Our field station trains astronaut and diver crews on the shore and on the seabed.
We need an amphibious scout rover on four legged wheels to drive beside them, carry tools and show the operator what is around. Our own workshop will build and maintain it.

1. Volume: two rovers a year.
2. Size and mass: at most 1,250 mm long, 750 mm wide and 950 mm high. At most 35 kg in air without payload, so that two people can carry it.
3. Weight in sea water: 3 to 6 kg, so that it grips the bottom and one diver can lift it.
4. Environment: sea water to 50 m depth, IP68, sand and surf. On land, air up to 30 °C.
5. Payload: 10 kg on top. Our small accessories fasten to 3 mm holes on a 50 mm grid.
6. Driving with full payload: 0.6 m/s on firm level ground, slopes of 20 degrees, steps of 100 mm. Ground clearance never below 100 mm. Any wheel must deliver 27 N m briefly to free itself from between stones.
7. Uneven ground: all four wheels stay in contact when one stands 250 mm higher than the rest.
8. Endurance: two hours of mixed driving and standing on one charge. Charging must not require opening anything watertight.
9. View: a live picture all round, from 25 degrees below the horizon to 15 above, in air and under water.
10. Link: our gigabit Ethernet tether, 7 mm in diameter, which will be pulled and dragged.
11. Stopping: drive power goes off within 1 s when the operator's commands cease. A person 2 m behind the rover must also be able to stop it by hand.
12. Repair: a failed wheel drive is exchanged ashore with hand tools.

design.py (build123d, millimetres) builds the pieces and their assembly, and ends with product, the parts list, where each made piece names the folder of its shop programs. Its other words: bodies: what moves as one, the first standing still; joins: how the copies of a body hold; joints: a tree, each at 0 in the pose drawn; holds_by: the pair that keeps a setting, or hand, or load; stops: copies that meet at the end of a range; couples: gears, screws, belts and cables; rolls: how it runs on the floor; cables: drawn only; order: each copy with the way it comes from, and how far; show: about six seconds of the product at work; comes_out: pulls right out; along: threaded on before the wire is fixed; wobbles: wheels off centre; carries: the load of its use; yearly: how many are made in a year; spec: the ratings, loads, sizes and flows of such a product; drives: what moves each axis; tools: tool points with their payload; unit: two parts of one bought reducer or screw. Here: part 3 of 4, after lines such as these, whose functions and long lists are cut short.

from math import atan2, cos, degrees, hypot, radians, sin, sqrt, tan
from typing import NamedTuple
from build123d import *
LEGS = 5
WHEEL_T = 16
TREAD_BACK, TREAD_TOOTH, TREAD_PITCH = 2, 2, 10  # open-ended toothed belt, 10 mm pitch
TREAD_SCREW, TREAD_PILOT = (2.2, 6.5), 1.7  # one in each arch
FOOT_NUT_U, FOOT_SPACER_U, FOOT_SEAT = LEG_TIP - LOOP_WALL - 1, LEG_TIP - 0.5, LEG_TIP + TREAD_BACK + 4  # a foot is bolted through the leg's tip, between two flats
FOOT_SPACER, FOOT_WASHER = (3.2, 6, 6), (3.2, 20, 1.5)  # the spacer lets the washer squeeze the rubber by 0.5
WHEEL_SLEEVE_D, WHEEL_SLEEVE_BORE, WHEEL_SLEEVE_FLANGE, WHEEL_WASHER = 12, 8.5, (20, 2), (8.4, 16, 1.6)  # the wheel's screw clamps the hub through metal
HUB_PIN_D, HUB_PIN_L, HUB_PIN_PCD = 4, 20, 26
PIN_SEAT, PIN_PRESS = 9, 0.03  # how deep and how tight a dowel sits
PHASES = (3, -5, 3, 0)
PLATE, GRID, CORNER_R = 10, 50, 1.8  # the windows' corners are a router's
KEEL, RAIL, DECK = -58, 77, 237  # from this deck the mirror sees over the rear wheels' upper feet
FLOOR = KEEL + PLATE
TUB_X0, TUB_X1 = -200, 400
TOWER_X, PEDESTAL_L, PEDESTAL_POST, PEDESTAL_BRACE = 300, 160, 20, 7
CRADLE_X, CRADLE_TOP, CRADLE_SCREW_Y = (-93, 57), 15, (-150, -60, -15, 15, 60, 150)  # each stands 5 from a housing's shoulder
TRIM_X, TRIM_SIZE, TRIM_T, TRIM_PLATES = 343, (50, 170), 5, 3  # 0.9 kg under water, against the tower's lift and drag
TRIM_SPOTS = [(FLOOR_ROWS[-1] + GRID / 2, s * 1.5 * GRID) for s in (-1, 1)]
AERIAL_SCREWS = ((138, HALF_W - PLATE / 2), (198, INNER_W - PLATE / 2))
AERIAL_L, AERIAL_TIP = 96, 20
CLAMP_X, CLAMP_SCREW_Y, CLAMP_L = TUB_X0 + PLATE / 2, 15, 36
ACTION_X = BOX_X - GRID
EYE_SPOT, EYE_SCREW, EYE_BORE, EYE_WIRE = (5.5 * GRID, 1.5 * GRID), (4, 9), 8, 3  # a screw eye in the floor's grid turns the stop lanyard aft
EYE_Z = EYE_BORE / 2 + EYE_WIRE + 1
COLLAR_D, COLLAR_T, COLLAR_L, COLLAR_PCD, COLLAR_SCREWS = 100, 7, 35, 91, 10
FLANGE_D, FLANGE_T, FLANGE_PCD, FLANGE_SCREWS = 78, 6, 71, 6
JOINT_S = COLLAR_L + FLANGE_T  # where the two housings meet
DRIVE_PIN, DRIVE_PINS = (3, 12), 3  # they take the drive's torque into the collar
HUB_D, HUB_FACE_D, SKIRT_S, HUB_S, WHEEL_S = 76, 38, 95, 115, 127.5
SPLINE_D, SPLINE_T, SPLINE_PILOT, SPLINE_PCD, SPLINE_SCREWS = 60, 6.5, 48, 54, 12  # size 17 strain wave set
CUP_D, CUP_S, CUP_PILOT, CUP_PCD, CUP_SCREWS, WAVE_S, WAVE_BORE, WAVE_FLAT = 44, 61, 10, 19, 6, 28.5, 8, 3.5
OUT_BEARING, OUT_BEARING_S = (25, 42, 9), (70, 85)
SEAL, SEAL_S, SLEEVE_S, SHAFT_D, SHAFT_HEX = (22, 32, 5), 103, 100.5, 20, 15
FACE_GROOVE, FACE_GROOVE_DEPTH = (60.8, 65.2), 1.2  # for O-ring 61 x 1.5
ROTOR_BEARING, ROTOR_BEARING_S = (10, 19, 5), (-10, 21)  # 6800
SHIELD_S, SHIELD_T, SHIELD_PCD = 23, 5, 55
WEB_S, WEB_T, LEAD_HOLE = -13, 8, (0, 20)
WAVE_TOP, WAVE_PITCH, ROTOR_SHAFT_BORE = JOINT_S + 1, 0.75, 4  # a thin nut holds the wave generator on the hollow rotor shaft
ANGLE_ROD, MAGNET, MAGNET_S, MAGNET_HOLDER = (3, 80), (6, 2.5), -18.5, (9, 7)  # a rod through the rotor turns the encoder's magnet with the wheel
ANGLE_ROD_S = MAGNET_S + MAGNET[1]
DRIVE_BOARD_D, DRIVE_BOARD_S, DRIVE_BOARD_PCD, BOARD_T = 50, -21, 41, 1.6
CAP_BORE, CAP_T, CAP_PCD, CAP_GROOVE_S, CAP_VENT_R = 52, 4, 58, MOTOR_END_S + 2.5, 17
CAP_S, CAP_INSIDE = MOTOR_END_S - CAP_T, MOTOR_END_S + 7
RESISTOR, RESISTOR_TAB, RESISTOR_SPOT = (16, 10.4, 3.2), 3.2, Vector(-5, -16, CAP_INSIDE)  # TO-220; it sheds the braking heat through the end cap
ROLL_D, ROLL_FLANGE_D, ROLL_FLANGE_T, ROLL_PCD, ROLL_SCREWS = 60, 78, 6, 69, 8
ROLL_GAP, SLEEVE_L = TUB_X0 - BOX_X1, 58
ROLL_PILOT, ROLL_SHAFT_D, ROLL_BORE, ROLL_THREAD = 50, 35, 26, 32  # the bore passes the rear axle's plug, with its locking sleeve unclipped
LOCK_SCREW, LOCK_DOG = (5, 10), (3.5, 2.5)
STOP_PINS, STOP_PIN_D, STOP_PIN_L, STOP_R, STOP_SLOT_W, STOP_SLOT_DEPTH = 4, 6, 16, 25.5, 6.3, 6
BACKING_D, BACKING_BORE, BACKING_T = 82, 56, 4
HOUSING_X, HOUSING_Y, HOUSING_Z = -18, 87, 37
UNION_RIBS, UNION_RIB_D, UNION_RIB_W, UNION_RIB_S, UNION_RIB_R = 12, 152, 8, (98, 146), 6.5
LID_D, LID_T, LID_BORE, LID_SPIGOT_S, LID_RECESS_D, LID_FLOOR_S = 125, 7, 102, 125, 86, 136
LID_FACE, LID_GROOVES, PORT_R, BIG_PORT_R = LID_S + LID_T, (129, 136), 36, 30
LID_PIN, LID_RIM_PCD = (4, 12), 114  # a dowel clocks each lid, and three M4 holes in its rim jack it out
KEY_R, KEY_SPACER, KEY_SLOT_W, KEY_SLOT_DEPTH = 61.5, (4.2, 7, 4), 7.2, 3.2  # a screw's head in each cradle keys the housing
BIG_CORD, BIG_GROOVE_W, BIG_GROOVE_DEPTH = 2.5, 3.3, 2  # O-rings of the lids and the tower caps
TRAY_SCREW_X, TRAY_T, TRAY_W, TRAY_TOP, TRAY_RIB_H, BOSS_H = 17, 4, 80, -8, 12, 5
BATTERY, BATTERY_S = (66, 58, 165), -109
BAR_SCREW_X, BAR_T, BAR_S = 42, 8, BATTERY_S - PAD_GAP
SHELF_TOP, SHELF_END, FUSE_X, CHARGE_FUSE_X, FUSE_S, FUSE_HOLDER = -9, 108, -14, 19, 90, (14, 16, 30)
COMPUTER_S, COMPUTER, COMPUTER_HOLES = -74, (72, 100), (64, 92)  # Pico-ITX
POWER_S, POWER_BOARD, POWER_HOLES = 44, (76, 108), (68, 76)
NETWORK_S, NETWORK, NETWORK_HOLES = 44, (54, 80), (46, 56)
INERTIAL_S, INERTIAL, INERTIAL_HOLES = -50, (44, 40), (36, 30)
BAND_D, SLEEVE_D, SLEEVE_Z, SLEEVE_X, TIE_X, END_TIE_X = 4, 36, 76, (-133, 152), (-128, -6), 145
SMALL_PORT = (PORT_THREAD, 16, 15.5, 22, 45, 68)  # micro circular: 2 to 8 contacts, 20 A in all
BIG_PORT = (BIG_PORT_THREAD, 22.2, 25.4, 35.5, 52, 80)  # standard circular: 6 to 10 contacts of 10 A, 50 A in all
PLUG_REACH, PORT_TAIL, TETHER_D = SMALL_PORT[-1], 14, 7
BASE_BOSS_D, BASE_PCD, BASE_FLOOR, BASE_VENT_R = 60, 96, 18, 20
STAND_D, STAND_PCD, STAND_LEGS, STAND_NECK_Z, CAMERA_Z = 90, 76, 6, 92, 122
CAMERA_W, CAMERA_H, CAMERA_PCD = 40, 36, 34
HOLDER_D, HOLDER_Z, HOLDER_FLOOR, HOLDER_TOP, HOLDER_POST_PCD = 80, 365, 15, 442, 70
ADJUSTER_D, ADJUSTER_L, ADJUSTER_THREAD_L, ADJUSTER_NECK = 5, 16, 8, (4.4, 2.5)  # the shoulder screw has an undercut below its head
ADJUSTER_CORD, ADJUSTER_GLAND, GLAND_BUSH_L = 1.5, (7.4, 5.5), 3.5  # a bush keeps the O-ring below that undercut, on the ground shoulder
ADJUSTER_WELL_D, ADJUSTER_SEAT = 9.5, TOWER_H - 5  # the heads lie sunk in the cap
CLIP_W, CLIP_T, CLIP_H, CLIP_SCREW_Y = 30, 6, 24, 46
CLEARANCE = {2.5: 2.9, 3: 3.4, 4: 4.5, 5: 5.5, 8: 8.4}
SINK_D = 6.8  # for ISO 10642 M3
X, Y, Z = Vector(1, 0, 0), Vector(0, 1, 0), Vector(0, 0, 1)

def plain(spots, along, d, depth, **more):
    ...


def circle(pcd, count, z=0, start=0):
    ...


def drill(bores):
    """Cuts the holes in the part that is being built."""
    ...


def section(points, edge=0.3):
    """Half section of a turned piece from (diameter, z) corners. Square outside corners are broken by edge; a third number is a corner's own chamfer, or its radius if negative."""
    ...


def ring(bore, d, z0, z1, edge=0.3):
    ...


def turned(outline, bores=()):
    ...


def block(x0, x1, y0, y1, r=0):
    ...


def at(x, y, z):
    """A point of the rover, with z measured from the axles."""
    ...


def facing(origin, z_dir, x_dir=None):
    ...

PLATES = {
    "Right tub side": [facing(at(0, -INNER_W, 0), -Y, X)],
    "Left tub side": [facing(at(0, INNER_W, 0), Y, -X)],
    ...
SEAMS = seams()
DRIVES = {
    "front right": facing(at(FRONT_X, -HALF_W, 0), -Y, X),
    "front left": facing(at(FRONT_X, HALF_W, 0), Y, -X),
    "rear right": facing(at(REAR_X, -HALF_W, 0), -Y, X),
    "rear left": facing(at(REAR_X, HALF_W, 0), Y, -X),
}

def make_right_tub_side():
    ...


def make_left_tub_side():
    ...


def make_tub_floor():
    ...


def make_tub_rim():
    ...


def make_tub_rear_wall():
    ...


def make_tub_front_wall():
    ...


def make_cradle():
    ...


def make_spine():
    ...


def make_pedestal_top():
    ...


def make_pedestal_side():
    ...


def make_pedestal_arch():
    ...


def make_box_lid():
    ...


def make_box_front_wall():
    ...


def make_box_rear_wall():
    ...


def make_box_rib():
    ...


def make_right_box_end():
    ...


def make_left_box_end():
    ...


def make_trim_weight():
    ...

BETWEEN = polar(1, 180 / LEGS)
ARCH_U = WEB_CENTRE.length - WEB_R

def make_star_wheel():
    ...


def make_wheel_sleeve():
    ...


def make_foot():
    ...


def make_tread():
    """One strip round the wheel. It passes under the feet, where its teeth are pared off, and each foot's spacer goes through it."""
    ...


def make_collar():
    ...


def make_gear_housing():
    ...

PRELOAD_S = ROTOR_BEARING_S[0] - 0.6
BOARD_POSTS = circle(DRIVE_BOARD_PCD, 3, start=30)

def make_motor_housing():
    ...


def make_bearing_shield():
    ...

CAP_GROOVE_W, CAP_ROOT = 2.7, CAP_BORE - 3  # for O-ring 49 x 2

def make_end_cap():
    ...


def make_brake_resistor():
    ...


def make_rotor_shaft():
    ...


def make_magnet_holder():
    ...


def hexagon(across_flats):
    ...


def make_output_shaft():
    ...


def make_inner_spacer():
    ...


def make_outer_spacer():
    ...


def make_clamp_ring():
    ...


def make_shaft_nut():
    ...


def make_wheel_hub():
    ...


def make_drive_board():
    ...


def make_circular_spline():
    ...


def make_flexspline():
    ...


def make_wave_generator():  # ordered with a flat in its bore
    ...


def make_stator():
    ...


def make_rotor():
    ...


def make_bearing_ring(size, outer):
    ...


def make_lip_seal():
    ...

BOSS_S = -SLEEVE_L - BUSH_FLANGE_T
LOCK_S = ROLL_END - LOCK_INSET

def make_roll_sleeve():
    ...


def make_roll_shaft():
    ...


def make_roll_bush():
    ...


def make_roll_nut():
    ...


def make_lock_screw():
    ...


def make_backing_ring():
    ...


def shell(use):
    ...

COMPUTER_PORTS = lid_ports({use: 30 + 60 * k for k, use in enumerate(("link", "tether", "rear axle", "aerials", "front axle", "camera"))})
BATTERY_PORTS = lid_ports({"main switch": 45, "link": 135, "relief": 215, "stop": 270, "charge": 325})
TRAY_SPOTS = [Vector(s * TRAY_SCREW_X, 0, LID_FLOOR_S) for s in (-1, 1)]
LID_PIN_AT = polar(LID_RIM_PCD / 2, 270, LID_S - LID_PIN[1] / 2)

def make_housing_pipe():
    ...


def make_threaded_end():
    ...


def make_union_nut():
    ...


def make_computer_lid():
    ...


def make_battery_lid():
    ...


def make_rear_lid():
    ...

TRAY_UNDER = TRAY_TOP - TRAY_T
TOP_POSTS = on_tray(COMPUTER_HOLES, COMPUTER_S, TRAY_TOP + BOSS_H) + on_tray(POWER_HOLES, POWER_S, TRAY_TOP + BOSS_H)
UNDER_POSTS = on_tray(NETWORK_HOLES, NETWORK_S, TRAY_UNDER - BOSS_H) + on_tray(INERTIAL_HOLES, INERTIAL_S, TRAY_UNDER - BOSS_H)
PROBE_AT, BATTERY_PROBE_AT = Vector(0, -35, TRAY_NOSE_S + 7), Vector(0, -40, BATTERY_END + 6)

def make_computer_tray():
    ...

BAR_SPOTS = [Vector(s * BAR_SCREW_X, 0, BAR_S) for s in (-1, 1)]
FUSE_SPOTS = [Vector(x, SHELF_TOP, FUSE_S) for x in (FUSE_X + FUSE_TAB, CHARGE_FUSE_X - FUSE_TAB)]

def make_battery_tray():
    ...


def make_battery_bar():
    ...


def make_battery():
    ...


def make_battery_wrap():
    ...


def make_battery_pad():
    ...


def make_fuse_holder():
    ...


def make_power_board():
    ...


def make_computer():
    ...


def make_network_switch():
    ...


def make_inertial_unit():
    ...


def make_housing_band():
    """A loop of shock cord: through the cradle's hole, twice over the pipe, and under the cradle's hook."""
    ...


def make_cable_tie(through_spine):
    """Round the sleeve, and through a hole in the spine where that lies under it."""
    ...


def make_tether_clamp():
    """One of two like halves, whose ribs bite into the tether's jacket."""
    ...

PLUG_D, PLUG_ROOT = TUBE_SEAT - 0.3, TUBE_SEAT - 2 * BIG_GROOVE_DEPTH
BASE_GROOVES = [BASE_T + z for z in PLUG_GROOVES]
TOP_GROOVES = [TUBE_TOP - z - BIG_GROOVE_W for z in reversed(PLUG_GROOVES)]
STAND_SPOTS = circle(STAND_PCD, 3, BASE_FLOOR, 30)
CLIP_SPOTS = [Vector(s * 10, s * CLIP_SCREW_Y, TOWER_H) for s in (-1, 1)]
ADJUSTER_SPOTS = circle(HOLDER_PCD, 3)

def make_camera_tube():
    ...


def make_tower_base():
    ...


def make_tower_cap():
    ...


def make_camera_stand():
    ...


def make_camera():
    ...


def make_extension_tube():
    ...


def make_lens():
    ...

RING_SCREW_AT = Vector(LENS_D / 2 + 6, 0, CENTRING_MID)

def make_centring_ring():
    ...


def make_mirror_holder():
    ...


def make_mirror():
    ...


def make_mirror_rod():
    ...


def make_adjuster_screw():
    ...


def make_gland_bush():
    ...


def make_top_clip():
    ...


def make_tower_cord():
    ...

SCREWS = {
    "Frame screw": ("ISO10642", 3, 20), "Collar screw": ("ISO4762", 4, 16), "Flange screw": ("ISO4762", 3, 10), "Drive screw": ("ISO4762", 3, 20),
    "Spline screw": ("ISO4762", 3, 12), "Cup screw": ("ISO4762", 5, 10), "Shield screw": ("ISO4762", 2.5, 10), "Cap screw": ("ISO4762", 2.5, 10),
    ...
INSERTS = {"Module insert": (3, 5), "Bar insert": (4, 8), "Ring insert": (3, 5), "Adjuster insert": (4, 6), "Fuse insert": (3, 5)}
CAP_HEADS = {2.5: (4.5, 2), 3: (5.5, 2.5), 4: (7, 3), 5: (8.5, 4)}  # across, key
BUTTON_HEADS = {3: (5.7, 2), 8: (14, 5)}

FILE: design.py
def make_screw(name):
    standard, d, length = SCREWS[name]
    tip = [(0, -length), (d, -length, d / 8)]
    if standard == "ISO4762":
        (head, key), top = CAP_HEADS[d], d
        outline = [(d, 0), (head, 0, 0), (head, top, d / 10)]
    elif standard == "ISO7380":
        (head, key), top = BUTTON_HEADS[d], 0.55 * d
        outline = [(d, 0), (head, 0, 0), (head, 0.15 * top), (0.9 * head, 0.45 * top), (0.7 * head, 0.8 * top), (1.25 * key, top)]
    elif standard == "ISO10642":
        key, top, outline = 2, 0, [(d, -0.62 * d), (2.24 * d, 0)]
    else:
        key, top, outline = d / 2, 0, [(d, 0, 0)]
    with BuildPart() as part:
        revolve(section([*tip, *outline, (0, top)], 0), Axis.Z)
        extrude(Plane.XY.offset(top) * hexagon(key), -0.55 * key - 0.2, mode=Mode.SUBTRACT)
    return part.part


def make_insert(name):
    d, length = INSERTS[name]
    return turned(ring(d, d + 1, -length, 0, 0))


def make_tapping_screw(d, length):
    with BuildPart() as part:
        revolve(section([(0, -length), (0.2 * d, -length), (d, 0.8 * d - length), (d, 0), (1.9 * d, 0), (1.9 * d, 0.48 * d), (1.26 * d, 0.83 * d), (0, 0.83 * d)], 0), Axis.Z)
        with Locations((0, 0, 0.83 * d)):
            Box(d, d / 4, 0.8 * d, mode=Mode.SUBTRACT)
            Box(d / 4, d, 0.8 * d, mode=Mode.SUBTRACT)
    return part.part


def make_lock_nut():
    with BuildPart() as part:
        extrude(hexagon(5.5), 2.4)
        revolve(section([(0, 2.4), (5.2, 2.4), (4.4, 4), (0, 4)], 0), Axis.Z)
        Hole(1.5)
    return part.part


def make_pin(d, length, edge=0.4):
    return turned(section([(0, 0), (d, 0), (d, length), (0, length)], edge))


def make_ring(bore, d, length, edge=0):
    return turned(ring(bore, d, 0, length, edge))


def make_o_ring(bore, cord):
    with BuildPart() as part:
        Torus((bore + cord) / 2, cord / 2)
    return part.part


def port_fitting(outline, size=SMALL_PORT):
    """A fitting with a UNF thread, and an O-ring under its hexagon."""
    d, flats = size[:2]
    with BuildPart() as part:  # the O-ring is sold with it and is left undrawn
        revolve(section([(0, -PORT_TAIL), (d - 3, -PORT_TAIL), (d - 3, -12.7), (d, -12.7, 0.6), (d, 0), (flats - 1, 0), *outline]), Axis.Z)
        extrude(hexagon(flats), 8)
    return part.part


def make_bulkhead(size=SMALL_PORT):  # its contacts are left undrawn
    flats, body = size[1:3]
    return port_fitting([(flats - 1, 12), (body, 12, 0), (body, 28), (0, 28)], size)


def make_plug(size=SMALL_PORT, dummy=False):
    body, sleeve, sleeve_end, reach = size[2:]
    boot = [(body, sleeve_end + 5, 2), (0, sleeve_end + 5)] if dummy else [(body, reach - 10), (0.7 * body, reach), (0, reach)]
    return turned(section([(body, 16, 0), (sleeve, 16, 1), (sleeve, sleeve_end, 2), (body, sleeve_end), *boot, (0, 28), (body, 28)]))


def make_main_switch():
    return port_fitting([(15, 18), (8.2, 18), (8.2, 10), (0, 10)])


def make_switch_knob():
    with BuildPart() as part:
        revolve(section([(0, 10), (8, 10), (8, 18.5), (22, 18.5), (22, 26, 1), (0, 26)]), Axis.Z)
        extrude(Plane.XY.offset(26) * block(-3, 3, -9.5, 9.5, 2), 14)
    return part.part


def make_relief_valve():
    return port_fitting([(15, 20, 1), (0, 20)])


def make_stop_switch():
    return port_fitting([(15, 26), (10.2, 26), (10.2, 12), (0, 12)])


def make_stop_key():
    return turned(section([(0, 12), (10, 12), (10, 26.5), (14, 26.5), (14, 34), (24, 38), (24, 44, 2), (0, 44)]))


def make_lanyard_eye():
    d, length = EYE_SCREW
    with BuildPart() as part:
        revolve(section([(0, -length), (1, -length), (d, 3 - length), (d, 0), (d + 2, 0), (d + 2, 1), (EYE_WIRE - 1, 2.5), (0, 2.5)], 0), Axis.Z)
        with Locations(facing((0, 0, EYE_Z), Y)):
            Torus((EYE_BORE + EYE_WIRE) / 2, EYE_WIRE / 2)
    return part.part


def make_vent_plug():  # the O-ring under its head is left undrawn
    with BuildPart() as part:
        revolve(section([(0, -10), (6, -10, 0.6), (6, 0), (11, 0), (11, 5, 0.6), (0, 5)]), Axis.Z)
        extrude(Plane.XY.offset(5) * hexagon(4), -3, mode=Mode.SUBTRACT)
    return part.part


AERIAL_PITCH = (Vector(AERIAL_SCREWS[1]) - Vector(AERIAL_SCREWS[0])).length
AERIAL_YAW = degrees(atan2(AERIAL_SCREWS[0][1] - AERIAL_SCREWS[1][1], AERIAL_SCREWS[1][0] - AERIAL_SCREWS[0][0]))


def make_aerial():
    with BuildPart() as part:
        with BuildSketch() as blade:
            Polygon((-AERIAL_TIP, -6), (AERIAL_L - AERIAL_TIP, -17), (AERIAL_L - AERIAL_TIP, 17), (-AERIAL_TIP, 6), align=None)
            fillet(blade.vertices(), 4)
        extrude(amount=PLATE)
        fillet(part.edges().group_by(Axis.Z)[-1], 2)
        drill(plain([(0, 0, PLATE), (AERIAL_PITCH, 0, PLATE)], -Z, CLEARANCE[3], PLATE + 0.5, sink=SINK_D))
    return part.part


ACTION_CASE, HINGE_Z = (30, 70, 48), 14  # the action camera, and its thumb screw above the box
NUT_SEAT = facing((0, 7.5, HINGE_Z), Y, X)


def fingers(ys, z0, z1):
    with BuildPart() as part:
        for y in ys:
            with BuildSketch(Plane.XZ.offset(-y)):
                add(block(-7.5, 7.5, z0, z1))
                with Locations((0, HINGE_Z)):
                    Circle(7.5)
                    Circle(2.6, mode=Mode.SUBTRACT)
            extrude(amount=1.5, both=True)
    return part.part


def make_action_mount():
    with BuildPart() as part:
        extrude(block(-15, 15, -32, 32, 6), 4)
        add(fingers((-6, 0, 6), 3, HINGE_Z))
        with BuildSketch(Plane(NUT_SEAT)):
            Circle(6)
            add(hexagon(8.1), mode=Mode.SUBTRACT)
        extrude(amount=5)
        drill(plain([(0, s * GRID / 2, 4) for s in (-1, 1)], -Z, 4.3, 4.5))
    return part.part


def make_action_camera():
    foot = HINGE_Z + 9
    with BuildPart() as part:
        with Locations((0, 0, foot + 24)):
            Box(*ACTION_CASE)
        fillet(part.edges(), 6)
        with BuildSketch(Plane.YZ.offset(14)):
            with Locations((15, foot + 29)):
                RectangleRounded(32, 32, 6)
            with Locations((-20, foot + 14)):
                Circle(5)
        extrude(amount=9)
        with BuildSketch(Plane.YZ.offset(23)):
            with Locations((15, foot + 29)):
                Circle(11)
        extrude(amount=-2, mode=Mode.SUBTRACT)
        extrude(Plane.XY.offset(foot + 46) * block(-17, 12, -6, 26, 3), 7)
        with Locations((0, -20, foot + 48)):
            Cylinder(5, 9)
        add(fingers((-3, 3), HINGE_Z, foot + 1))
    return part.part


GUIDE_BORE, GUIDE_MOUTH, GUIDE_Y, GUIDE_Z = 10, 6, 42, 43  # beside the action camera, above the box

def make_tether_guide():
    with BuildPart() as part:
        with BuildSketch(Plane.YZ):
            with Locations((GUIDE_Y, GUIDE_Z)):
                Circle(GUIDE_BORE / 2 + 1.5)
            add(block(ACTION_CASE[1] / 2, GUIDE_Y - 4, GUIDE_Z - 9, GUIDE_Z + 9))
            with Locations((GUIDE_Y, GUIDE_Z)):
                Circle(GUIDE_BORE / 2, mode=Mode.SUBTRACT)
                Rectangle(GUIDE_BORE, GUIDE_MOUTH, align=(Align.MIN, Align.CENTER), mode=Mode.SUBTRACT)  # the tether snaps in from the side
        extrude(amount=6, both=True)
    return part.part


def make_nut(d, across_flats, height):
    with BuildPart() as part:
        extrude(hexagon(across_flats), height)
        Hole(d / 2)
    return part.part


def make_thumb_screw():
    with BuildPart() as part:
        revolve(section([(0, -20), (5, -20, 0.5), (5, 0), (10, 0), (10, 32), (0, 32)]), Axis.Z)
        with BuildSketch(Plane.XY.offset(32)):
            Circle(5)
            with PolarLocations(5, 3):
                SlotOverall(10, 5)
        extrude(amount=10)
    return part.part


# ---- Where each copy stands
def up(z, turn=0):
    return Pos(0, 0, z) * Rot(0, 0, turn)


def heads(spots, out=Z):
    """Screws whose heads bear at the spots and look along out."""
    return [facing(p, out) for p in spots]


def on(frames, places=(Location(),)):
    return [frame * place for frame in frames for place in places]


FLIP = Rot(0, 180, 0)
FIXED = list(DRIVES.values())
WHEELS = [place * Rot(0, 0, phase if "right" in name else 180 - phase) for (name, place), phase in zip(DRIVES.items(), PHASES)]
LEG_PLACES = [up(WHEEL_S + WHEEL_T / 2, 360 * k / LEGS) for k in range(LEGS)]
ROLL = facing(at(TUB_X0, 0, 0), X, Y)
COMPUTER_HOUSING, BATTERY_HOUSING = HOUSINGS = [facing(at(HOUSING_X, s * HOUSING_Y, HOUSING_Z), X, Y) for s in (-1, 1)]
HOUSING_ENDS = on(HOUSINGS, [Location(), FLIP])
TOWER = Pos(at(TOWER_X, 0, DECK))
ACTION = Pos(at(ACTION_X, 0, RAIL))
COMPUTER_PORT = {use: COMPUTER_HOUSING * Pos(p) for use, p in COMPUTER_PORTS.items()}
BATTERY_PORT = {use: BATTERY_HOUSING * Pos(p) for use, p in BATTERY_PORTS.items()}
# Each kind of lead has its own shell or pattern of contacts, so that no plug fits a port that it would harm: bulkhead, plug, shell, contacts, places.
CONNECTORS = (
    ("Bulkhead connector", "Wet plug", SMALL_PORT, "8 sockets for Ethernet", [COMPUTER_PORT["tether"], COMPUTER_PORT["camera"], TOWER * facing((0, 0, -PLATE), -Z)]),
    ("Drive bulkhead", "Drive plug", SMALL_PORT, "8 pins of 5 A", on(FIXED, heads([(0, 0, CAP_S)], -Z))),
    ("Aerial bulkhead", "Aerial plug", SMALL_PORT, "6 sockets of 5 A", [COMPUTER_PORT["aerials"]]),
    ("Charge bulkhead", "Dummy plug", SMALL_PORT, "4 sockets of 10 A", [BATTERY_PORT["charge"]]),
    ("Axle bulkhead", "Axle plug", BIG_PORT, "8 sockets of 10 A", [COMPUTER_PORT["rear axle"], COMPUTER_PORT["front axle"]]),
)
FEET = on(WHEELS, LEG_PLACES)
KEYS = on(HOUSING_ENDS, [Pos(0, -KEY_R, CRADLE_X[1] + PLATE / 2 - HOUSING_X)])
ROLL_BOLTS = circle(ROLL_PCD, ROLL_SCREWS, start=180 / ROLL_SCREWS)
PLACES = {
    **PLATES,
    "Frame screw": [place for seam in SEAMS for place in heads(seam.spots, seam.out)],
    "Trim weight": [Pos(at(TRIM_X, 0, FLOOR + k * TRIM_T)) for k in range(TRIM_PLATES)],
    "Trim screw": heads([at(*p, KEEL) for p in TRIM_SPOTS], -Z),
    "Trim nut": heads([at(*p, FLOOR + TRIM_PLATES * TRIM_T) for p in TRIM_SPOTS]),
    # Wheel drives
    **{name: FIXED for name in ("Collar", "Gear housing", "Motor housing", "End cap", "Bearing shield", "Outer spacer", "Clamp ring", "Circular spline", "Stator", "Rotor", "Rotor shaft", "Wave generator")},
    **{name: WHEELS for name in ("Output shaft", "Flexspline", "Inner spacer", "Shaft nut", "Wheel hub", "Magnet holder")},
    "Collar screw": on(FIXED, heads(circle(COLLAR_PCD, COLLAR_SCREWS, COLLAR_T))),
    "Drive screw": on(FIXED, heads(circle(FLANGE_PCD, FLANGE_SCREWS, JOINT_S + FLANGE_T))),
    "Flange screw": on(FIXED, heads(circle(FLANGE_PCD, FLANGE_SCREWS, JOINT_S + FLANGE_T, 30))),
    "Drive pin": on(FIXED, [Pos(p) for p in circle(FLANGE_PCD, DRIVE_PINS, JOINT_S - 0.5 - DRIVE_PIN[1], 15)]),
    "Spline screw": on(FIXED, heads(circle(SPLINE_PCD, SPLINE_SCREWS, JOINT_S - SPLINE_T), -Z)),
    "Cup screw": on(WHEELS, heads(circle(CUP_PCD, CUP_SCREWS, CUP_S - 3), -Z)),
    "Shield screw": on(FIXED, heads(circle(SHIELD_PCD, 3, SHIELD_S + SHIELD_T, 30))),
    "Cap screw": on(FIXED, heads(circle(CAP_PCD, 6, CAP_S, 30), -Z)),
    "Board screw": on(FIXED, heads([p + Z * (DRIVE_BOARD_S - BOARD_T) for p in BOARD_POSTS], -Z)),
    "Board spacer": on(FIXED, [Pos(p + Z * DRIVE_BOARD_S) for p in BOARD_POSTS]),
    "Drive board": on(FIXED, [up(DRIVE_BOARD_S) * Rot(180, 0, 0)]),
    "Rotor nut": on(FIXED, [up(WAVE_TOP)]),
    "Angle rod": on(WHEELS, [up(ANGLE_ROD_S)]),
    "Brake resistor": on(FIXED, [Pos(RESISTOR_SPOT)]),
    "Resistor screw": on(FIXED, [Pos(RESISTOR_SPOT) * up(RESISTOR[2])]),
    "Encoder magnet": on(WHEELS, [up(MAGNET_S)]),
    "Preload washer": on(FIXED, [up(PRELOAD_S)]),
    **{f"Rotor bearing {race} ring": on(FIXED, [up(s) for s in ROTOR_BEARING_S]) for race in ("inner", "outer")},
    **{f"Wheel bearing {race} ring": on(FIXED, [up(s) for s in OUT_BEARING_S]) for race in ("inner", "outer")},
    "Lip seal": on(FIXED, [up(SEAL_S), up(SEAL_S + SEAL[2])]),
    "Wear sleeve": on(WHEELS, [up(SLEEVE_S)]),
    "Flange O-ring": on(FIXED, [up(JOINT_S + FACE_GROOVE_DEPTH / 2)]),
    "Cap O-ring": on(FIXED, [up(CAP_GROOVE_S + CAP_GROOVE_W / 2)]),
    # Wheels
    "Star wheel": on(WHEELS, [up(WHEEL_S + WHEEL_T) * Rot(180, 0, 0)]),
    "Hub pin": on(WHEELS, [Pos(p) for p in circle(HUB_PIN_PCD, LEGS, WHEEL_S - PIN_SEAT, 180 / LEGS)]),
    "Wheel sleeve": on(WHEELS, [up(WHEEL_S)]),
    "Wheel washer": on(WHEELS, [up(WHEEL_S + WHEEL_T)]),
    "Wheel screw": on(WHEELS, [up(WHEEL_S + WHEEL_T + WHEEL_WASHER[2])]),
    "Tread": on(WHEELS, LEG_PLACES[:1]),
    "Tread screw": on(FEET, heads([BETWEEN * (ARCH_U + TREAD_BACK)], BETWEEN)),
    "Foot": FEET,
    "Foot spacer": on(FEET, heads([X * FOOT_SPACER_U], X)),
    "Foot washer": on(FEET, heads([X * (FOOT_SPACER_U + FOOT_SPACER[2])], X)),
    "Foot screw": on(FEET, heads([X * (FOOT_SPACER_U + FOOT_SPACER[2] + FOOT_WASHER[2])], X)),
    "Foot nut": on(FEET, [facing(X * FOOT_NUT_U, -X, Z)]),
    # Roll joint
    **{name: [ROLL] for name in ("Roll sleeve", "Roll shaft", "Roll nut")},
    "Roll bush": [ROLL * up(PLATE), ROLL * up(-SLEEVE_L) * FLIP],
    "Lock screw": [ROLL * facing((ROLL_THREAD / 2 + LOCK_SCREW[1] - LOCK_DOG[1], 0, LOCK_S), X)],
    "Backing ring": [ROLL * up(PLATE), ROLL * up(-ROLL_GAP - PLATE - BACKING_T)],
    "Roll screw": on([ROLL], heads([p - Z * ROLL_FLANGE_T for p in ROLL_BOLTS], -Z) + heads([p + Z * (ROLL_FLANGE_T - ROLL_GAP) for p in ROLL_BOLTS])),
    "Stop pin": on([ROLL], [Pos(p) for p in circle(2 * STOP_R, STOP_PINS, BOSS_S - PIN_SEAT)]),
    # Pressure housings
    "Housing pipe": HOUSINGS,
    "Threaded end": HOUSING_ENDS,
    "Lid pin": on(HOUSING_ENDS, [Pos(LID_PIN_AT)]),
    "Key spacer": KEYS,
    "Key screw": on(KEYS, [up(KEY_SPACER[2])]),
    "Union nut": on(HOUSING_ENDS, [Rot(0, 0, 180 / UNION_RIBS)]),
    "Computer lid": [COMPUTER_HOUSING],
    "Battery lid": [BATTERY_HOUSING],
    "Rear lid": on(HOUSINGS, [FLIP]),
    "Lid O-ring": on(HOUSING_ENDS, [up(s + BIG_GROOVE_W / 2) for s in LID_GROOVES]),
    "Computer tray": [COMPUTER_HOUSING],
    "Battery tray": [BATTERY_HOUSING],
    "Battery": [BATTERY_HOUSING * up(BATTERY_S)],
    "Battery wrap": [BATTERY_HOUSING * up(BATTERY_S)],
    "Battery bar": [BATTERY_HOUSING * up(BAR_S - BAR_T)],
    "Battery pad": [BATTERY_HOUSING * up(BAR_S)],
    "Bar screw": on([BATTERY_HOUSING], heads([p - Z * BAR_T for p in BAR_SPOTS], -Z)),
    "Fuse holder": [BATTERY_HOUSING * facing((FUSE_X, SHELF_TOP, FUSE_S), Y, X)],
    "Charge fuse holder": [BATTERY_HOUSING * facing((CHARGE_FUSE_X, SHELF_TOP, FUSE_S), Y, -X)],
    "Fuse insert": on([BATTERY_HOUSING], heads(FUSE_SPOTS, Y)),
    "Tray screw": on(HOUSINGS, heads([p - Z * TRAY_T for p in TRAY_SPOTS], -Z)),
    "Computer": [COMPUTER_HOUSING * facing((0, TRAY_TOP + BOSS_H, COMPUTER_S), Y, X)],
    "Power board": [COMPUTER_HOUSING * facing((0, TRAY_TOP + BOSS_H, POWER_S), Y, X)],
    "Network switch": [COMPUTER_HOUSING * facing((0, TRAY_UNDER - BOSS_H, NETWORK_S), -Y, X)],
    "Inertial unit": [COMPUTER_HOUSING * facing((0, TRAY_UNDER - BOSS_H, INERTIAL_S), -Y, X)],
    "Module screw": on([COMPUTER_HOUSING], heads([p + Y * BOARD_T for p in TOP_POSTS], Y) + heads([p - Y * BOARD_T for p in UNDER_POSTS], -Y)) + on([BATTERY_HOUSING], heads([p + Y * BOARD_T for p in FUSE_SPOTS], Y)),
    "Module insert": on([COMPUTER_HOUSING], heads(TOP_POSTS, Y) + heads(UNDER_POSTS, -Y)),
    "Bar insert": on([BATTERY_HOUSING], heads(BAR_SPOTS, -Z)),
    "Leak probe": [COMPUTER_HOUSING * Pos(PROBE_AT), BATTERY_HOUSING * Pos(BATTERY_PROBE_AT)],
    "Housing band": on(HOUSINGS, [up(x - HOUSING_X) for x in CRADLE_X]),
    **{name: places for bulkhead, plug, _, _, places in CONNECTORS for name in (bulkhead, plug)},
    "Power bulkhead": [COMPUTER_PORT["link"]],
    "Battery bulkhead": [BATTERY_PORT["link"]],
    "Link plug": [COMPUTER_PORT["link"], BATTERY_PORT["link"]],
    "Vent plug": on(FIXED, heads([(0, CAP_VENT_R, CAP_S)], -Z)) + on(HOUSINGS, [FLIP * up(LID_FACE)]) + [TOWER * facing((BASE_VENT_R, 0, -PLATE), -Z)],
    "Relief valve": [BATTERY_PORT["relief"]],
    **{name: [BATTERY_PORT["stop"]] for name in ("Stop switch", "Stop key")},
    **{name: [BATTERY_PORT["main switch"]] for name in ("Main switch", "Switch knob")},
    # Camera tower
    **{name: [TOWER] for name in ("Tower base", "Camera tube", "Tower cap", "Camera stand", "Camera", "Extension tube", "Lens", "Centring ring", "Mirror holder", "Mirror", "Mirror rod", "Top clip", "Tower cord")},
    "Tube O-ring": on([TOWER], [up(z + BIG_GROOVE_W / 2) for z in BASE_GROOVES + TOP_GROOVES]),
    "Base screw": on([TOWER], heads(circle(BASE_PCD, 6, -PLATE), -Z)),
    "Stand screw": on([TOWER], heads([p + Z * TRAY_T for p in STAND_SPOTS])),
    "Camera screw": on([TOWER], heads(circle(CAMERA_PCD, 4, CAMERA_Z - TRAY_T, 45), -Z)),
    "Ring insert": on([TOWER], heads([RING_SCREW_AT - X * 0.2], X)),
    "Ring screw": on([TOWER], heads([RING_SCREW_AT], X)),
    "Mirror screw": [TOWER * up(HOLDER_Z + HOLDER_FLOOR)],
    **{f"Adjuster {name}": on([TOWER * up(z)], heads(ADJUSTER_SPOTS))
       for name, z in (("screw", ADJUSTER_SEAT), ("O-ring", ADJUSTER_SEAT - ADJUSTER_GLAND[1] + ADJUSTER_CORD / 2), ("insert", HOLDER_TOP))},
    "Gland bush": on([TOWER * up(ADJUSTER_SEAT - GLAND_BUSH_L + 0.1)], heads(ADJUSTER_SPOTS)),
    "Clip screw": on([TOWER], heads([p + Z * CLIP_T for p in CLIP_SPOTS])),
    # Fittings
    "Cable sleeve": [facing(at(SLEEVE_X[0], 0, SLEEVE_Z), X, Y)],
    "Cable tie": [facing(at(x, 0, SLEEVE_Z), X, Y) for x in TIE_X],
    "Sleeve tie": [facing(at(END_TIE_X, 0, SLEEVE_Z), X, Y)],
    "Tether clamp": on([Pos(at(CLAMP_X, 0, RAIL + PLATE))], [FLIP, Location()]),
    "Clamp screw": heads([at(CLAMP_X, s * CLAMP_SCREW_Y, RAIL + 2 * PLATE) for s in (-1, 1)]),
    "Aerial": [Pos(at(AERIAL_SCREWS[0][0], s * AERIAL_SCREWS[0][1], RAIL)) * Rot(0, 0, -s * AERIAL_YAW) for s in (-1, 1)],
    "Action camera": [ACTION],
    "Tether guide": [ACTION],
    "Lanyard eye": [Pos(at(*EYE_SPOT, FLOOR))],
    "Action camera mount": [ACTION],
    "Thumb screw": [ACTION * facing((0, -7.5, HINGE_Z), -Y)],
    "Mount nut": [ACTION * NUT_SEAT],
    "Mount screw": on([ACTION], heads([(0, s * GRID / 2, 4) for s in (-1, 1)])),
}


def placed(name, piece):
    return [place * piece for place in PLACES[name]]


def screws(name):
    return placed(name, make_screw(name))


if __name__ == "__main__":
    assembly = Compound(children=[
        *placed("Right tub side", make_right_tub_side()),  # Right tub side
        *placed("Left tub side", make_left_tub_side()),  # Left tub side
        *placed("Tub floor", make_tub_floor()),  # Tub floor
        *placed("Tub rim", make_tub_rim()),  # Tub rim
        *placed("Tub rear wall", make_tub_rear_wall()),  # Tub rear wall
        *placed("Tub front wall", make_tub_front_wall()),  # Tub front wall
        *placed("Cradle", make_cradle()),  # Cradle
        *placed("Spine", make_spine()),  # Spine
        *placed("Trim weight", make_trim_weight()),  # Trim weight
        *placed("Pedestal top", make_pedestal_top()),  # Pedestal top
        *placed("Pedestal side", make_pedestal_side()),  # Pedestal side
        *placed("Pedestal arch", make_pedestal_arch()),  # Pedestal arch
        *placed("Box lid", make_box_lid()),  # Box lid
        *placed("Box front wall", make_box_front_wall()),  # Box front wall
        *placed("Box rear wall", make_box_rear_wall()),  # Box rear wall
        *placed("Box rib", make_box_rib()),  # Box rib
        *placed("Right box end", make_right_box_end()),  # Right box end
        *placed("Left box end", make_left_box_end()),  # Left box end
        *placed("Star wheel", make_star_wheel()),  # Star wheel
        *placed("Wheel sleeve", make_wheel_sleeve()),  # Wheel sleeve
        *placed("Foot", make_foot()),  # Foot
        *placed("Collar", make_collar()),  # Collar
        *placed("Gear housing", make_gear_housing()),  # Gear housing
        *placed("Motor housing", make_motor_housing()),  # Motor housing
        *placed("End cap", make_end_cap()),  # End cap
        *placed("Bearing shield", make_bearing_shield()),  # Bearing shield
        *placed("Rotor shaft", make_rotor_shaft()),  # Rotor shaft
        *placed("Magnet holder", make_magnet_holder()),  # Magnet holder
        *placed("Output shaft", make_output_shaft()),  # Output shaft
        *placed("Inner spacer", make_inner_spacer()),  # Inner spacer
        *placed("Outer spacer", make_outer_spacer()),  # Outer spacer
        *placed("Clamp ring", make_clamp_ring()),  # Clamp ring
        *placed("Shaft nut", make_shaft_nut()),  # Shaft nut
        *placed("Wheel hub", make_wheel_hub()),  # Wheel hub
        *placed("Drive board", make_drive_board()),  # Drive board
        *placed("Roll sleeve", make_roll_sleeve()),  # Roll sleeve
        *placed("Roll shaft", make_roll_shaft()),  # Roll shaft
        *placed("Roll bush", make_roll_bush()),  # Roll bush
        *placed("Roll nut", make_roll_nut()),  # Roll nut
        *placed("Backing ring", make_backing_ring()),  # Backing ring
        *placed("Housing pipe", make_housing_pipe()),  # Housing pipe
        *placed("Threaded end", make_threaded_end()),  # Threaded end
        *placed("Union nut", make_union_nut()),  # Union nut
        *placed("Computer lid", make_computer_lid()),  # Computer lid
        *placed("Battery lid", make_battery_lid()),  # Battery lid
        *placed("Rear lid", make_rear_lid()),  # Rear lid
        *placed("Computer tray", make_computer_tray()),  # Computer tray
        *placed("Battery tray", make_battery_tray()),  # Battery tray
        *placed("Battery bar", make_battery_bar()),  # Battery bar
        *placed("Power board", make_power_board()),  # Power board
        *placed("Tower base", make_tower_base()),  # Tower base
        *placed("Camera tube", make_camera_tube()),  # Camera tube
        *placed("Tower cap", make_tower_cap()),  # Tower cap
        *placed("Gland bush", make_gland_bush()),  # Gland bush
        *placed("Camera stand", make_camera_stand()),  # Camera stand
        *placed("Centring ring", make_centring_ring()),  # Centring ring
        *placed("Mirror holder", make_mirror_holder()),  # Mirror holder
        *placed("Mirror", make_mirror()),  # Mirror
        *placed("Mirror rod", make_mirror_rod()),  # Mirror rod
        *placed("Top clip", make_top_clip()),  # Top clip
        *placed("Tether clamp", make_tether_clamp()),  # Tether clamp
        *placed("Tread", make_tread()),  # Tread
        *placed("Circular spline", make_circular_spline()),  # Circular spline
        *placed("Flexspline", make_flexspline()),  # Flexspline
        *placed("Wave generator", make_wave_generator()),  # Wave generator
        *placed("Stator", make_stator()),  # Stator
        *placed("Rotor", make_rotor()),  # Rotor
        *placed("Lip seal", make_lip_seal()),  # Lip seal
        *placed("Battery", make_battery()),  # Battery
        *placed("Battery wrap", make_battery_wrap()),  # Battery wrap
        *placed("Battery pad", make_battery_pad()),  # Battery pad
        *placed("Fuse holder", make_fuse_holder()),  # Fuse holder
        *placed("Charge fuse holder", make_fuse_holder()),  # Charge fuse holder
        *placed("Tether guide", make_tether_guide()),  # Tether guide
        *placed("Foot washer", make_ring(*FOOT_WASHER)),  # Foot washer
        *placed("Foot spacer", make_ring(*FOOT_SPACER)),  # Foot spacer
        *placed("Foot nut", make_lock_nut()),  # Foot nut
        *placed("Trim nut", make_lock_nut()),  # Trim nut
        *placed("Tread screw", make_tapping_screw(*TREAD_SCREW)),  # Tread screw
        *placed("Wheel washer", make_ring(*WHEEL_WASHER)),  # Wheel washer
        *placed("Key spacer", make_ring(*KEY_SPACER)),  # Key spacer
        *placed("Housing band", make_housing_band()),  # Housing band
        *placed("Relief valve", make_relief_valve()),  # Relief valve
        *placed("Stop switch", make_stop_switch()),  # Stop switch
        *placed("Stop key", make_stop_key()),  # Stop key
        *placed("Lanyard eye", make_lanyard_eye()),  # Lanyard eye
        *placed("Main switch", make_main_switch()),  # Main switch
        *placed("Switch knob", make_switch_knob()),  # Switch knob
        *placed("Vent plug", make_vent_plug()),  # Vent plug
        *placed("Camera", make_camera()),  # Camera
        *placed("Extension tube", make_extension_tube()),  # Extension tube
        *placed("Lens", make_lens()),  # Lens
        *placed("Tower cord", make_tower_cord()),  # Tower cord
        *placed("Cable tie", make_cable_tie(True)),  # Cable tie
        *placed("Sleeve tie", make_cable_tie(False)),  # Sleeve tie
        *placed("Aerial", make_aerial()),  # Aerial
        *placed("Action camera", make_action_camera()),  # Action camera
        *placed("Thumb screw", make_thumb_screw()),  # Thumb screw
        *placed("Rotor bearing inner ring", make_bearing_ring(ROTOR_BEARING, outer=False)),  # Rotor bearing inner ring
        *placed("Rotor bearing outer ring", make_bearing_ring(ROTOR_BEARING, outer=True)),  # Rotor bearing outer ring
        *placed("Wheel bearing inner ring", make_bearing_ring(OUT_BEARING, outer=False)),  # Wheel bearing inner ring
        *placed("Wheel bearing outer ring", make_bearing_ring(OUT_BEARING, outer=True)),  # Wheel bearing outer ring
        *placed("Board spacer", make_ring(2.7, 5, WEB_S - DRIVE_BOARD_S)),  # Board spacer
        *placed("Rotor nut", make_nut(WAVE_BORE, 13, 4)),  # Rotor nut
        *placed("Angle rod", make_pin(*ANGLE_ROD, 0.3)),  # Angle rod
        *placed("Brake resistor", make_brake_resistor()),  # Brake resistor
        *placed("Encoder magnet", make_pin(*MAGNET, 0.2)),  # Encoder magnet
        *placed("Preload washer", make_ring(15.5, 18.5, ROTOR_BEARING_S[0] - PRELOAD_S)),  # Preload washer
        *placed("Wear sleeve", make_ring(SHAFT_D, SEAL[0], 14, 0.3)),  # Wear sleeve
        *placed("Flange O-ring", make_o_ring(61, 1.5)),  # Flange O-ring
        *placed("Cap O-ring", make_o_ring(CAP_ROOT, 2)),  # Cap O-ring
        *placed("Lid O-ring", make_o_ring(LID_BORE - 2 * BIG_GROOVE_DEPTH, BIG_CORD)),  # Lid O-ring
        *placed("Tube O-ring", make_o_ring(PLUG_ROOT, BIG_CORD)),  # Tube O-ring
        *placed("Adjuster O-ring", make_o_ring(ADJUSTER_D, ADJUSTER_CORD)),  # Adjuster O-ring
        *placed("Adjuster screw", make_adjuster_screw()),  # Adjuster screw
        *placed("Hub pin", make_pin(HUB_PIN_D, HUB_PIN_L)),  # Hub pin
        *placed("Stop pin", make_pin(STOP_PIN_D, STOP_PIN_L, 0.6)),  # Stop pin
        *placed("Lock screw", make_lock_screw()),  # Lock screw
        *placed("Drive pin", make_pin(*DRIVE_PIN, 0.3)),  # Drive pin
        *placed("Lid pin", make_pin(*LID_PIN)),  # Lid pin
        *placed("Computer", make_computer()),  # Computer
        *placed("Network switch", make_network_switch()),  # Network switch
        *placed("Inertial unit", make_inertial_unit()),  # Inertial unit
        *placed("Bulkhead connector", make_bulkhead()),  # Bulkhead connector
        *placed("Wet plug", make_plug()),  # Wet plug
        *placed("Drive bulkhead", make_bulkhead()),  # Drive bulkhead
        *placed("Drive plug", make_plug()),  # Drive plug
        *placed("Aerial bulkhead", make_bulkhead()),  # Aerial bulkhead
        *placed("Aerial plug", make_plug()),  # Aerial plug
        *placed("Charge bulkhead", make_bulkhead()),  # Charge bulkhead
        *placed("Dummy plug", make_plug(dummy=True)),  # Dummy plug
        *placed("Axle bulkhead", make_bulkhead(BIG_PORT)),  # Axle bulkhead
        *placed("Axle plug", make_plug(BIG_PORT)),  # Axle plug
        *placed("Power bulkhead", make_bulkhead(BIG_PORT)),  # Power bulkhead
        *placed("Battery bulkhead", make_bulkhead(BIG_PORT)),  # Battery bulkhead
        *placed("Link plug", make_plug(BIG_PORT)),  # Link plug
        *placed("Cable sleeve", make_ring(SLEEVE_D - 6, SLEEVE_D, SLEEVE_X[1] - SLEEVE_X[0])),  # Cable sleeve
        *placed("Action camera mount", make_action_mount()),  # Action camera mount
        *placed("Mount screw", make_tapping_screw(3.9, 13)),  # Mount screw
        *placed("Mount nut", make_nut(5, 8, 4.7)),  # Mount nut
        *placed("Leak probe", make_pin(10, 3)),  # Leak probe
        *placed("Module insert", make_insert("Module insert")),  # Module insert
        *placed("Bar insert", make_insert("Bar insert")),  # Bar insert
        *placed("Ring insert", make_insert("Ring insert")),  # Ring insert
        *placed("Adjuster insert", make_insert("Adjuster insert")),  # Adjuster insert
        *placed("Fuse insert", make_insert("Fuse insert")),  # Fuse insert
        *screws("Bar screw"),  # Bar screw
        *screws("Frame screw"),  # Frame screw
        *screws("Collar screw"),  # Collar screw
        *screws("Flange screw"),  # Flange screw
        *screws("Drive screw"),  # Drive screw
        *screws("Spline screw"),  # Spline screw
        *screws("Cup screw"),  # Cup screw
        *screws("Shield screw"),  # Shield screw
        *screws("Cap screw"),  # Cap screw
        *screws("Board screw"),  # Board screw
        *screws("Resistor screw"),  # Resistor screw
        *screws("Wheel screw"),  # Wheel screw
        *screws("Foot screw"),  # Foot screw
        *screws("Roll screw"),  # Roll screw
        *screws("Tray screw"),  # Tray screw
        *screws("Module screw"),  # Module screw
        *screws("Base screw"),  # Base screw
        *screws("Stand screw"),  # Stand screw
        *screws("Camera screw"),  # Camera screw
        *screws("Key screw"),  # Key screw
        *screws("Clip screw"),  # Clip screw
        *screws("Ring screw"),  # Ring screw
        *screws("Mirror screw"),  # Mirror screw
        *screws("Trim screw"),  # Trim screw
        *screws("Clamp screw"),  # Clamp screw
    ])


def copies(*names):
    return [f"{name}-{k + 1}" for name in names for k in range(len(PLACES[name]))]


def share(name, k, of=4):
    """The copies of a piece that belong to the k-th of several like units."""
    each = len(PLACES[name]) // of
    return copies(name)[k * each : (k + 1) * each]


def of_drive(k, *names):
    return [copy for name in names for copy in share(name, k)]


def put(what, way=None, travel=30, **more):
    what = [what] if isinstance(what, str) else what
    return {"put": what, **({"from": list(way), "travel": travel} if way else {}), **more}


def group(name, *steps):
    return {"group": name, "steps": list(steps)}


def seam_screws(through, into=""):
    """The step that drives a plate's screws into the plates whose names begin so."""
    names, found = iter(copies("Frame screw")), []
    for seam in SEAMS:
        row = [next(names) for _ in seam.spots]
        if seam.through == through and seam.into.startswith(into):
            found, out = found + row, seam.out
    return put(found, out, 22)


def outward(k):
    return Plane(FIXED[k]).z_dir


def drive_steps(k):
    o, n, name = outward(k), k + 1, list(DRIVES)[k]
    bearing = lambda kind, i: [f"{kind} bearing {race} ring-{2 * k + i}" for race in ("inner", "outer")]
    return [
        group(f"{name} spindle", put(f"Output shaft-{n}"), put(bearing("Wheel", 1), o, 60), put([f"Inner spacer-{n}", f"Outer spacer-{n}"], o, 55),
              put(bearing("Wheel", 2), o, 45), put(f"Shaft nut-{n}", o, 40), put(f"Wear sleeve-{n}", o, 30)),
        group(f"{name} gear", put(f"Gear housing-{n}"), put(f"@{name} spindle", -o, 95), put(f"Clamp ring-{n}", -o, 35),
              *[put(seal, o, 30) for seal in share("Lip seal", k)], put(f"Flexspline-{n}", -o), put(share("Cup screw", k), -o, 40),
              put(f"Circular spline-{n}", -o, 15), put(share("Spline screw", k), -o, 15), put(f"Angle rod-{n}", -o, 35), put(f"Flange O-ring-{n}", -o, 15)),
        group(f"{name} rotor", put(f"Rotor shaft-{n}"), put(f"Rotor-{n}", -o, 40), put(bearing("Rotor", 1), -o, 20), put(bearing("Rotor", 2), o)),
        group(f"{name} magnet", put(f"Magnet holder-{n}"), put(f"Encoder magnet-{n}", -o, 10)),
        group(f"{name} cap", put(f"End cap-{n}"), put(f"Cap O-ring-{n}", o, 10), put([f"Drive bulkhead-{n}", f"Vent plug-{n}"], -o, 20),
              put(f"Brake resistor-{n}", o, 10), put(f"Resistor screw-{n}", o, 15)),
        group(f"{name} drive", put(f"Motor housing-{n}"), put(share("Drive pin", k), o, 15), put(f"Preload washer-{n}", o, 55), put(f"Stator-{n}", o, 50), put(f"@{name} rotor", o, 65),
              put(f"Bearing shield-{n}", o), put(share("Shield screw", k), o), put(f"Wave generator-{n}", o, 20), put(f"Rotor nut-{n}", o, 10),
              put(f"@{name} gear", o, 70), put(share("Flange screw", k), o, 15), put(f"@{name} magnet", -o, 55), put(share("Board spacer", k), -o, 55), put(f"Drive board-{n}", -o, 50),
              put(share("Board screw", k), -o, 60), put(f"@{name} cap", -o, 20), put(share("Cap screw", k), -o, 15)),
        put(f"Collar-{n}", o, 10), put(share("Collar screw", k), o, 20), put(f"@{name} drive", o, 135), put(share("Drive screw", k), o, 25),
        put(f"Drive plug-{n}", path=[list(-o * 90), [0, 0, 130]]),
    ]


FOOT_PARTS = ("Foot", "Foot spacer", "Foot washer", "Foot nut", "Foot screw")

def wheel_steps(k):
    o, n, name = outward(k), k + 1, list(DRIVES)[k]
    legs = [Plane(place) for place in on([WHEELS[k]], LEG_PLACES)]
    return [
        group(f"{name} hub", put(f"Wheel hub-{n}"), put(share("Hub pin", k), o, 15)),
        put(f"@{name} hub", o, 35),
        group(f"{name} wheel", put(f"Star wheel-{n}"), put(f"Wheel sleeve-{n}", -o, 20), put(f"Tread-{n}", in_place="wound"),
              *[put(screw, leg.from_local_coords(BETWEEN) - leg.origin, 10) for screw, leg in zip(share("Tread screw", k), legs)],
              *[put(piece, way, 35) for foot, spacer, washer, nut, screw, leg in zip(*(share(name, k) for name in FOOT_PARTS), legs)
                for piece, way in ((foot, leg.x_dir), (spacer, leg.x_dir), (washer, o), (nut, o), (screw, leg.x_dir))]),
        put(f"@{name} wheel", o, 15), put(f"Wheel washer-{n}", o, 10), put(f"Wheel screw-{n}", o, 35),
    ]


def lid_steps(lid, end, way):
    return [put(lid), *[put(o_ring, way, 20) for o_ring in reversed(share("Lid O-ring", end))]]


def housing_steps(k, name, fittings, inside):
    return [
        group(f"{name} tray", *lid_steps(f"{name} lid-1", 2 * k, -X), *fittings, put(f"{name} tray-1", -X, 15), put(share("Tray screw", k, 2), path=[[-25, 0, 0], [0, 0, 60]]), *inside),
        group(f"{name} rear lid", *lid_steps(f"Rear lid-{k + 1}", 2 * k + 1, X), put(f"Vent plug-{k + 5}", -X, 15)),
        group(f"{name} housing", put(f"Housing pipe-{k + 1}"), put(f"Threaded end-{2 * k + 1}", X, 45), put(f"Threaded end-{2 * k + 2}", -X, 45),
              put(f"Lid pin-{2 * k + 1}", X, 15), put(f"Lid pin-{2 * k + 2}", -X, 15),
              put(f"@{name} rear lid", -X), put(f"Union nut-{2 * k + 2}", -X, 70), put(f"@{name} tray", X, 290), put(f"Union nut-{2 * k + 1}", X, 110)),
        put(f"@{name} housing", Z, 130), put(share("Housing band", k, 2), in_place="tied"),
    ]


MODULE_SCREWS, MODULE_INSERTS, TUBE_RINGS = copies("Module screw"), copies("Module insert"), copies("Tube O-ring")
ORDER = [
    put("Tub floor-1"), put(copies("Cradle"), Z), put("Spine-1", Z, 70), seam_screws("Tub floor-1"),
    *[put(copies(name)[k::2], way, 15) for k, way in enumerate((X, -X)) for name in ("Key spacer", "Key screw")],
    *[put(weight, Z) for weight in copies("Trim weight")], put(copies("Trim screw"), -Z, 40), put(copies("Trim nut"), Z, 10), put("Lanyard eye-1", Z, 15),
    group("roll sleeve", put("Roll sleeve-1"), put("Roll bush-1", X, 20), put("Roll bush-2", -X, 20)),
    group("rear wall", put("Tub rear wall-1"), put("@roll sleeve", -X, 20), put("Backing ring-1", X, 10), put(share("Roll screw", 0, 2), -X, 25)),
    put("@rear wall", -X), seam_screws("Tub rear wall-1", "Tub floor"), seam_screws("Tub rear wall-1", "Spine"),
    *[step for side, way in (("Right tub side-1", -Y), ("Left tub side-1", Y)) for step in (put(side, way), seam_screws(side, "Tub floor"), seam_screws(side, "Tub rear"))],
    put("Tub front wall-1", X), put("Tub rim-1", Z),
    *[seam_screws(side, into) for side in ("Right tub side-1", "Left tub side-1") for into in ("Tub front", "Tub rim")],
    seam_screws("Tub rear wall-1", "Tub rim"), seam_screws("Tub front wall-1"),
    group("rear box", put("Box front wall-1"), put("Roll shaft-1", X, 15), put(copies("Stop pin"), X, 15), put("Backing ring-2", -X, 10), put(share("Roll screw", 1, 2), X, 25),
          put(copies("Box rib"), -X), seam_screws("Box front wall-1"),
          put("Right box end-1", -Y), seam_screws("Right box end-1", "Box front"), put("Left box end-1", Y), seam_screws("Left box end-1", "Box front"),
          put("Box rear wall-1", -X), seam_screws("Box rear wall-1"),
          seam_screws("Right box end-1", "Box rear"), seam_screws("Left box end-1", "Box rear"), put("Box lid-2", -Z), seam_screws("Box lid-2")),
    put("@rear box", -X, 100), put("Roll nut-1", path=[[15, 0, 0], [0, 60, 0]]), put("Lock screw-1", Y, 60),
    *[step for k in range(4) for step in drive_steps(k)],
    put("Box lid-1", Z), seam_screws("Box lid-1"),
    *housing_steps(0, "Computer", [put(copies("Bulkhead connector")[:2] + copies("Aerial bulkhead", "Axle bulkhead", "Power bulkhead"), X, 20)], [
        put(MODULE_INSERTS[:8], Z, 10), put(MODULE_INSERTS[8:], -Z, 10),
        put("Leak probe-1", path=[[16, 0, 0], [0, 0, -30]]), put(["Computer-1", "Power board-1"], Z, 60), put(MODULE_SCREWS[:8], Z, 15), put(["Network switch-1", "Inertial unit-1"], -Z, 50), put(MODULE_SCREWS[8:16], -Z, 15),
    ]),
    group("battery", put("Battery-1"), put("Battery wrap-1", in_place="wound")), group("battery bar", put("Battery bar-1"), put("Battery pad-1", X, 10)),
    *housing_steps(1, "Battery", [put(pieces, X, 20) for pieces in (["Battery bulkhead-1", "Charge bulkhead-1", "Relief valve-1"], ["Stop switch-1", "Stop key-1"], ["Main switch-1", "Switch knob-1"])], [
        put(copies("Bar insert"), -X, 10), put("Leak probe-2", X, 10), put(copies("Fuse insert"), Z, 10), put(copies("Fuse holder", "Charge fuse holder"), Z), put(MODULE_SCREWS[16:], Z, 15),
        put("@battery", -X, 175), put("@battery bar", -X, 10), put(copies("Bar screw"), -X, 20),
    ]),
    put(copies("Wet plug")[:2] + copies("Aerial plug", "Axle plug", "Link plug", "Dummy plug"), path=[[30, 0, 0], [0, 0, 150]]), put("Cable sleeve-1", Z), put(copies("Cable tie", "Sleeve tie"), in_place="tied"),
    *[put(half, Z) for half in copies("Tether clamp")], put(copies("Clamp screw"), Z, 35), put(copies("Aerial"), Z), *[seam_screws(copy) for copy in copies("Aerial")],
    group("camera", put("Camera stand-1"), put("Camera-1", Z), put(copies("Camera screw"), -Z, 12), put("Extension tube-1", Z, 10)),
    group("lens", put("Lens-1"), put("Centring ring-1", -Z, 50), put("Ring insert-1", X), put("Ring screw-1", X)),
    group("mirror", put("Mirror holder-1"), put(copies("Adjuster insert"), Z, 10), put("Mirror-1", -Z, 20), put("Mirror screw-1", Z, 90), put("Mirror rod-1", -Z, 15)),
    group("tower cap", put("Tower cap-1"), *[put(o_ring, -Z, 20) for o_ring in reversed(TUBE_RINGS[2:])], put("Top clip-1", Z), put(copies("Clip screw"), Z, 15),
          put("@mirror", -Z), put(copies("Adjuster O-ring"), Z, 35), put(copies("Gland bush"), Z, 35), put(copies("Adjuster screw"), Z, 35)),
    group("tower", put("Tower base-1"), *[put(o_ring, Z, 20) for o_ring in TUBE_RINGS[:2]], put(["Bulkhead connector-3", "Vent plug-7"], -Z, 20),
          put("@camera", Z), put(copies("Stand screw"), Z, 15), put("@lens", Z, 10), put("Camera tube-1", Z, 270), put("@tower cap", Z, 190)),
    group("pedestal", put("Pedestal top-1"), put(copies("Pedestal arch"), -Z), seam_screws("Pedestal top-1", "Pedestal arch"),
          *[step for cheek, way in (("Pedestal side-1", -Y), ("Pedestal side-2", Y)) for step in (put(cheek, way), seam_screws(cheek, "Pedestal arch"))],
          seam_screws("Pedestal top-1", "Pedestal side"), put("@tower", Z, 50), put(copies("Base screw"), -Z, 25), put("Wet plug-3", -Z, 15), put("Tower cord-1", in_place="tied")),
    put("@pedestal", Z, 60), seam_screws("Pedestal side-1", "Right"), seam_screws("Pedestal side-2", "Left"),
    put("Action camera mount-1", Z), put(copies("Mount screw"), Z, 15), put("Mount nut-1", Y, 10), put("Action camera-1", Z), put("Thumb screw-1", -Y), put("Tether guide-1", Y, 10),
    *[step for k in range(4) for step in wheel_steps(k)],
]

ON_WHEEL = ("Output shaft", "Flexspline", "Cup screw", "Inner spacer", "Shaft nut", "Wear sleeve", "Wheel bearing inner ring", "Wheel hub", "Hub pin", "Angle rod", "Magnet holder", "Encoder magnet",
            "Star wheel", "Wheel sleeve", "Wheel washer", "Wheel screw", "Tread", "Tread screw", *FOOT_PARTS)
ON_ROTOR = ("Rotor shaft", "Rotor", "Wave generator", "Rotor nut", "Rotor bearing inner ring")
ON_HOUSING = (
    "Collar", "Collar screw", "Gear housing", "Motor housing", "End cap", "Bearing shield", "Outer spacer", "Clamp ring", "Circular spline", "Stator", "Drive screw", "Flange screw",
    "Spline screw", "Shield screw", "Cap screw", "Board screw", "Board spacer", "Drive board", "Preload washer", "Rotor bearing outer ring", "Wheel bearing outer ring", "Lip seal",
    "Flange O-ring", "Cap O-ring", "Drive pin", "Drive bulkhead", "Drive plug", "Brake resistor", "Resistor screw",
)
BOX_PLATES = copies("Box lid", "Box front wall", "Box rear wall", "Right box end", "Left box end")
REAR_BODY = [
    *BOX_PLATES, *copies("Box rib"), *[copy for plate_copy in BOX_PLATES for copy in seam_screws(plate_copy)["put"]],
    *copies("Roll shaft", "Roll nut", "Lock screw", "Stop pin", "Action camera", "Action camera mount", "Thumb screw", "Mount screw", "Mount nut", "Tether guide"), "Backing ring-2", *share("Roll screw", 1, 2),
    *[copy for k in (2, 3) for copy in of_drive(k, *ON_HOUSING) + [f"Vent plug-{k + 1}"]],
]
INSERTED = {"Module insert": "Computer tray-1", "Bar insert": "Battery tray-1", "Fuse insert": "Battery tray-1", "Ring insert": "Centring ring-1", "Adjuster insert": "Mirror holder-1"}
CARRIER = ["front body", "front body", "rear body", "rear body"]


def drive_joins(k):
    n = k + 1
    return [
        [f"Stator-{n}", f"Motor housing-{n}", "glue"], [f"Rotor-{n}", f"Rotor shaft-{n}", "glue"],
        [f"Angle rod-{n}", f"Output shaft-{n}", "press"], [f"Magnet holder-{n}", f"Angle rod-{n}", "glue"], [f"Encoder magnet-{n}", f"Magnet holder-{n}", "glue"],
        [f"Wear sleeve-{n}", f"Output shaft-{n}", "glue"],  # the bond also seals it
        *[[copy, f"{shaft} shaft-{n}", "press"] for kind, shaft in (("Rotor", "Rotor"), ("Wheel", "Output")) for copy in share(f"{kind} bearing inner ring", k)],
        *[[copy, f"Gear housing-{n}", "press"] for copy in share("Lip seal", k)],  # sold 0.25 oversize and drawn as fitted
        *[[copy, f"Wheel hub-{n}", "press"] for copy in share("Hub pin", k)],
        *[[copy, f"Motor housing-{n}", "press"] for copy in share("Drive pin", k)],
    ]


def cable(d, corners_of, body="front body", frame=Location(), finish="black rubber", then=None):
    """A cable along a polygon, each corner bent as widely as its legs allow. From corner number then[0] on, it belongs to the body then[1]."""
    points = [Plane(frame).from_local_coords(Vector(p)) for p in corners_of]
    legs = [b - a for a, b in zip(points, points[1:])]
    room = [leg.length / (1 if k in (0, len(legs) - 1) else 2) for k, leg in enumerate(legs)]
    through = [(0, points[0], legs[0])]
    for k, (a, b) in enumerate(zip(legs, legs[1:]), 1):
        a, b, reach = a.normalized(), b.normalized(), min(room[k - 1], room[k])
        half = radians(a.get_angle(b)) / 2
        crown = points[k] + (b - a).normalized() * reach * tan(half / 2) if half > 0.3 else None
        through += [(k, points[k] - a * reach, a), *([(k, crown, a + b)] if crown else []), (k, points[k] + b * reach, b)]
    through.append((len(legs), points[-1], legs[-1]))
    through = [now for last, now in zip([None, *through], through) if not last or (now[1] - last[1]).length > 0.3]
    return {"d": d, "finish": finish, "through": [[then[1] if then and k >= then[0] else body, list(p), list(way.normalized())] for k, p, way in through]}


def coil(x, pitch, first, count):
    """Corners of spare cable wound about the computer housing's axis, ahead of the plugs' sleeves: inboard low, outboard low, outboard high, inboard high."""
    ring_corners = ((1, -1), (-1, -1), (-1, 1), (1, 1))
    return [(x + pitch * k / 4, -HOUSING_Y + a * COIL_R, HOUSING_Z + b * COIL_R) for k in range(count) for a, b in [ring_corners[(first + k) % 4]]]


def lid_axis(port, x, side=-1):
    """A point of the chassis on the axis of a port in the computer's lid, or (side 1) in the battery's."""
    return (x, port.X + side * HOUSING_Y, port.Y + HOUSING_Z)


def into_plug(use, x, side=-1):
    """The last leg of a cable, along the axis of a plug in the computer's lid, or (side 1) in the battery's."""
    port = (BATTERY_PORTS if side > 0 else COMPUTER_PORTS)[use]
    return [lid_axis(port, along, side) for along in (x, HOUSING_X + LID_FACE + shell(use)[-1])]


def tail(port):
    return port - Z * PORT_TAIL
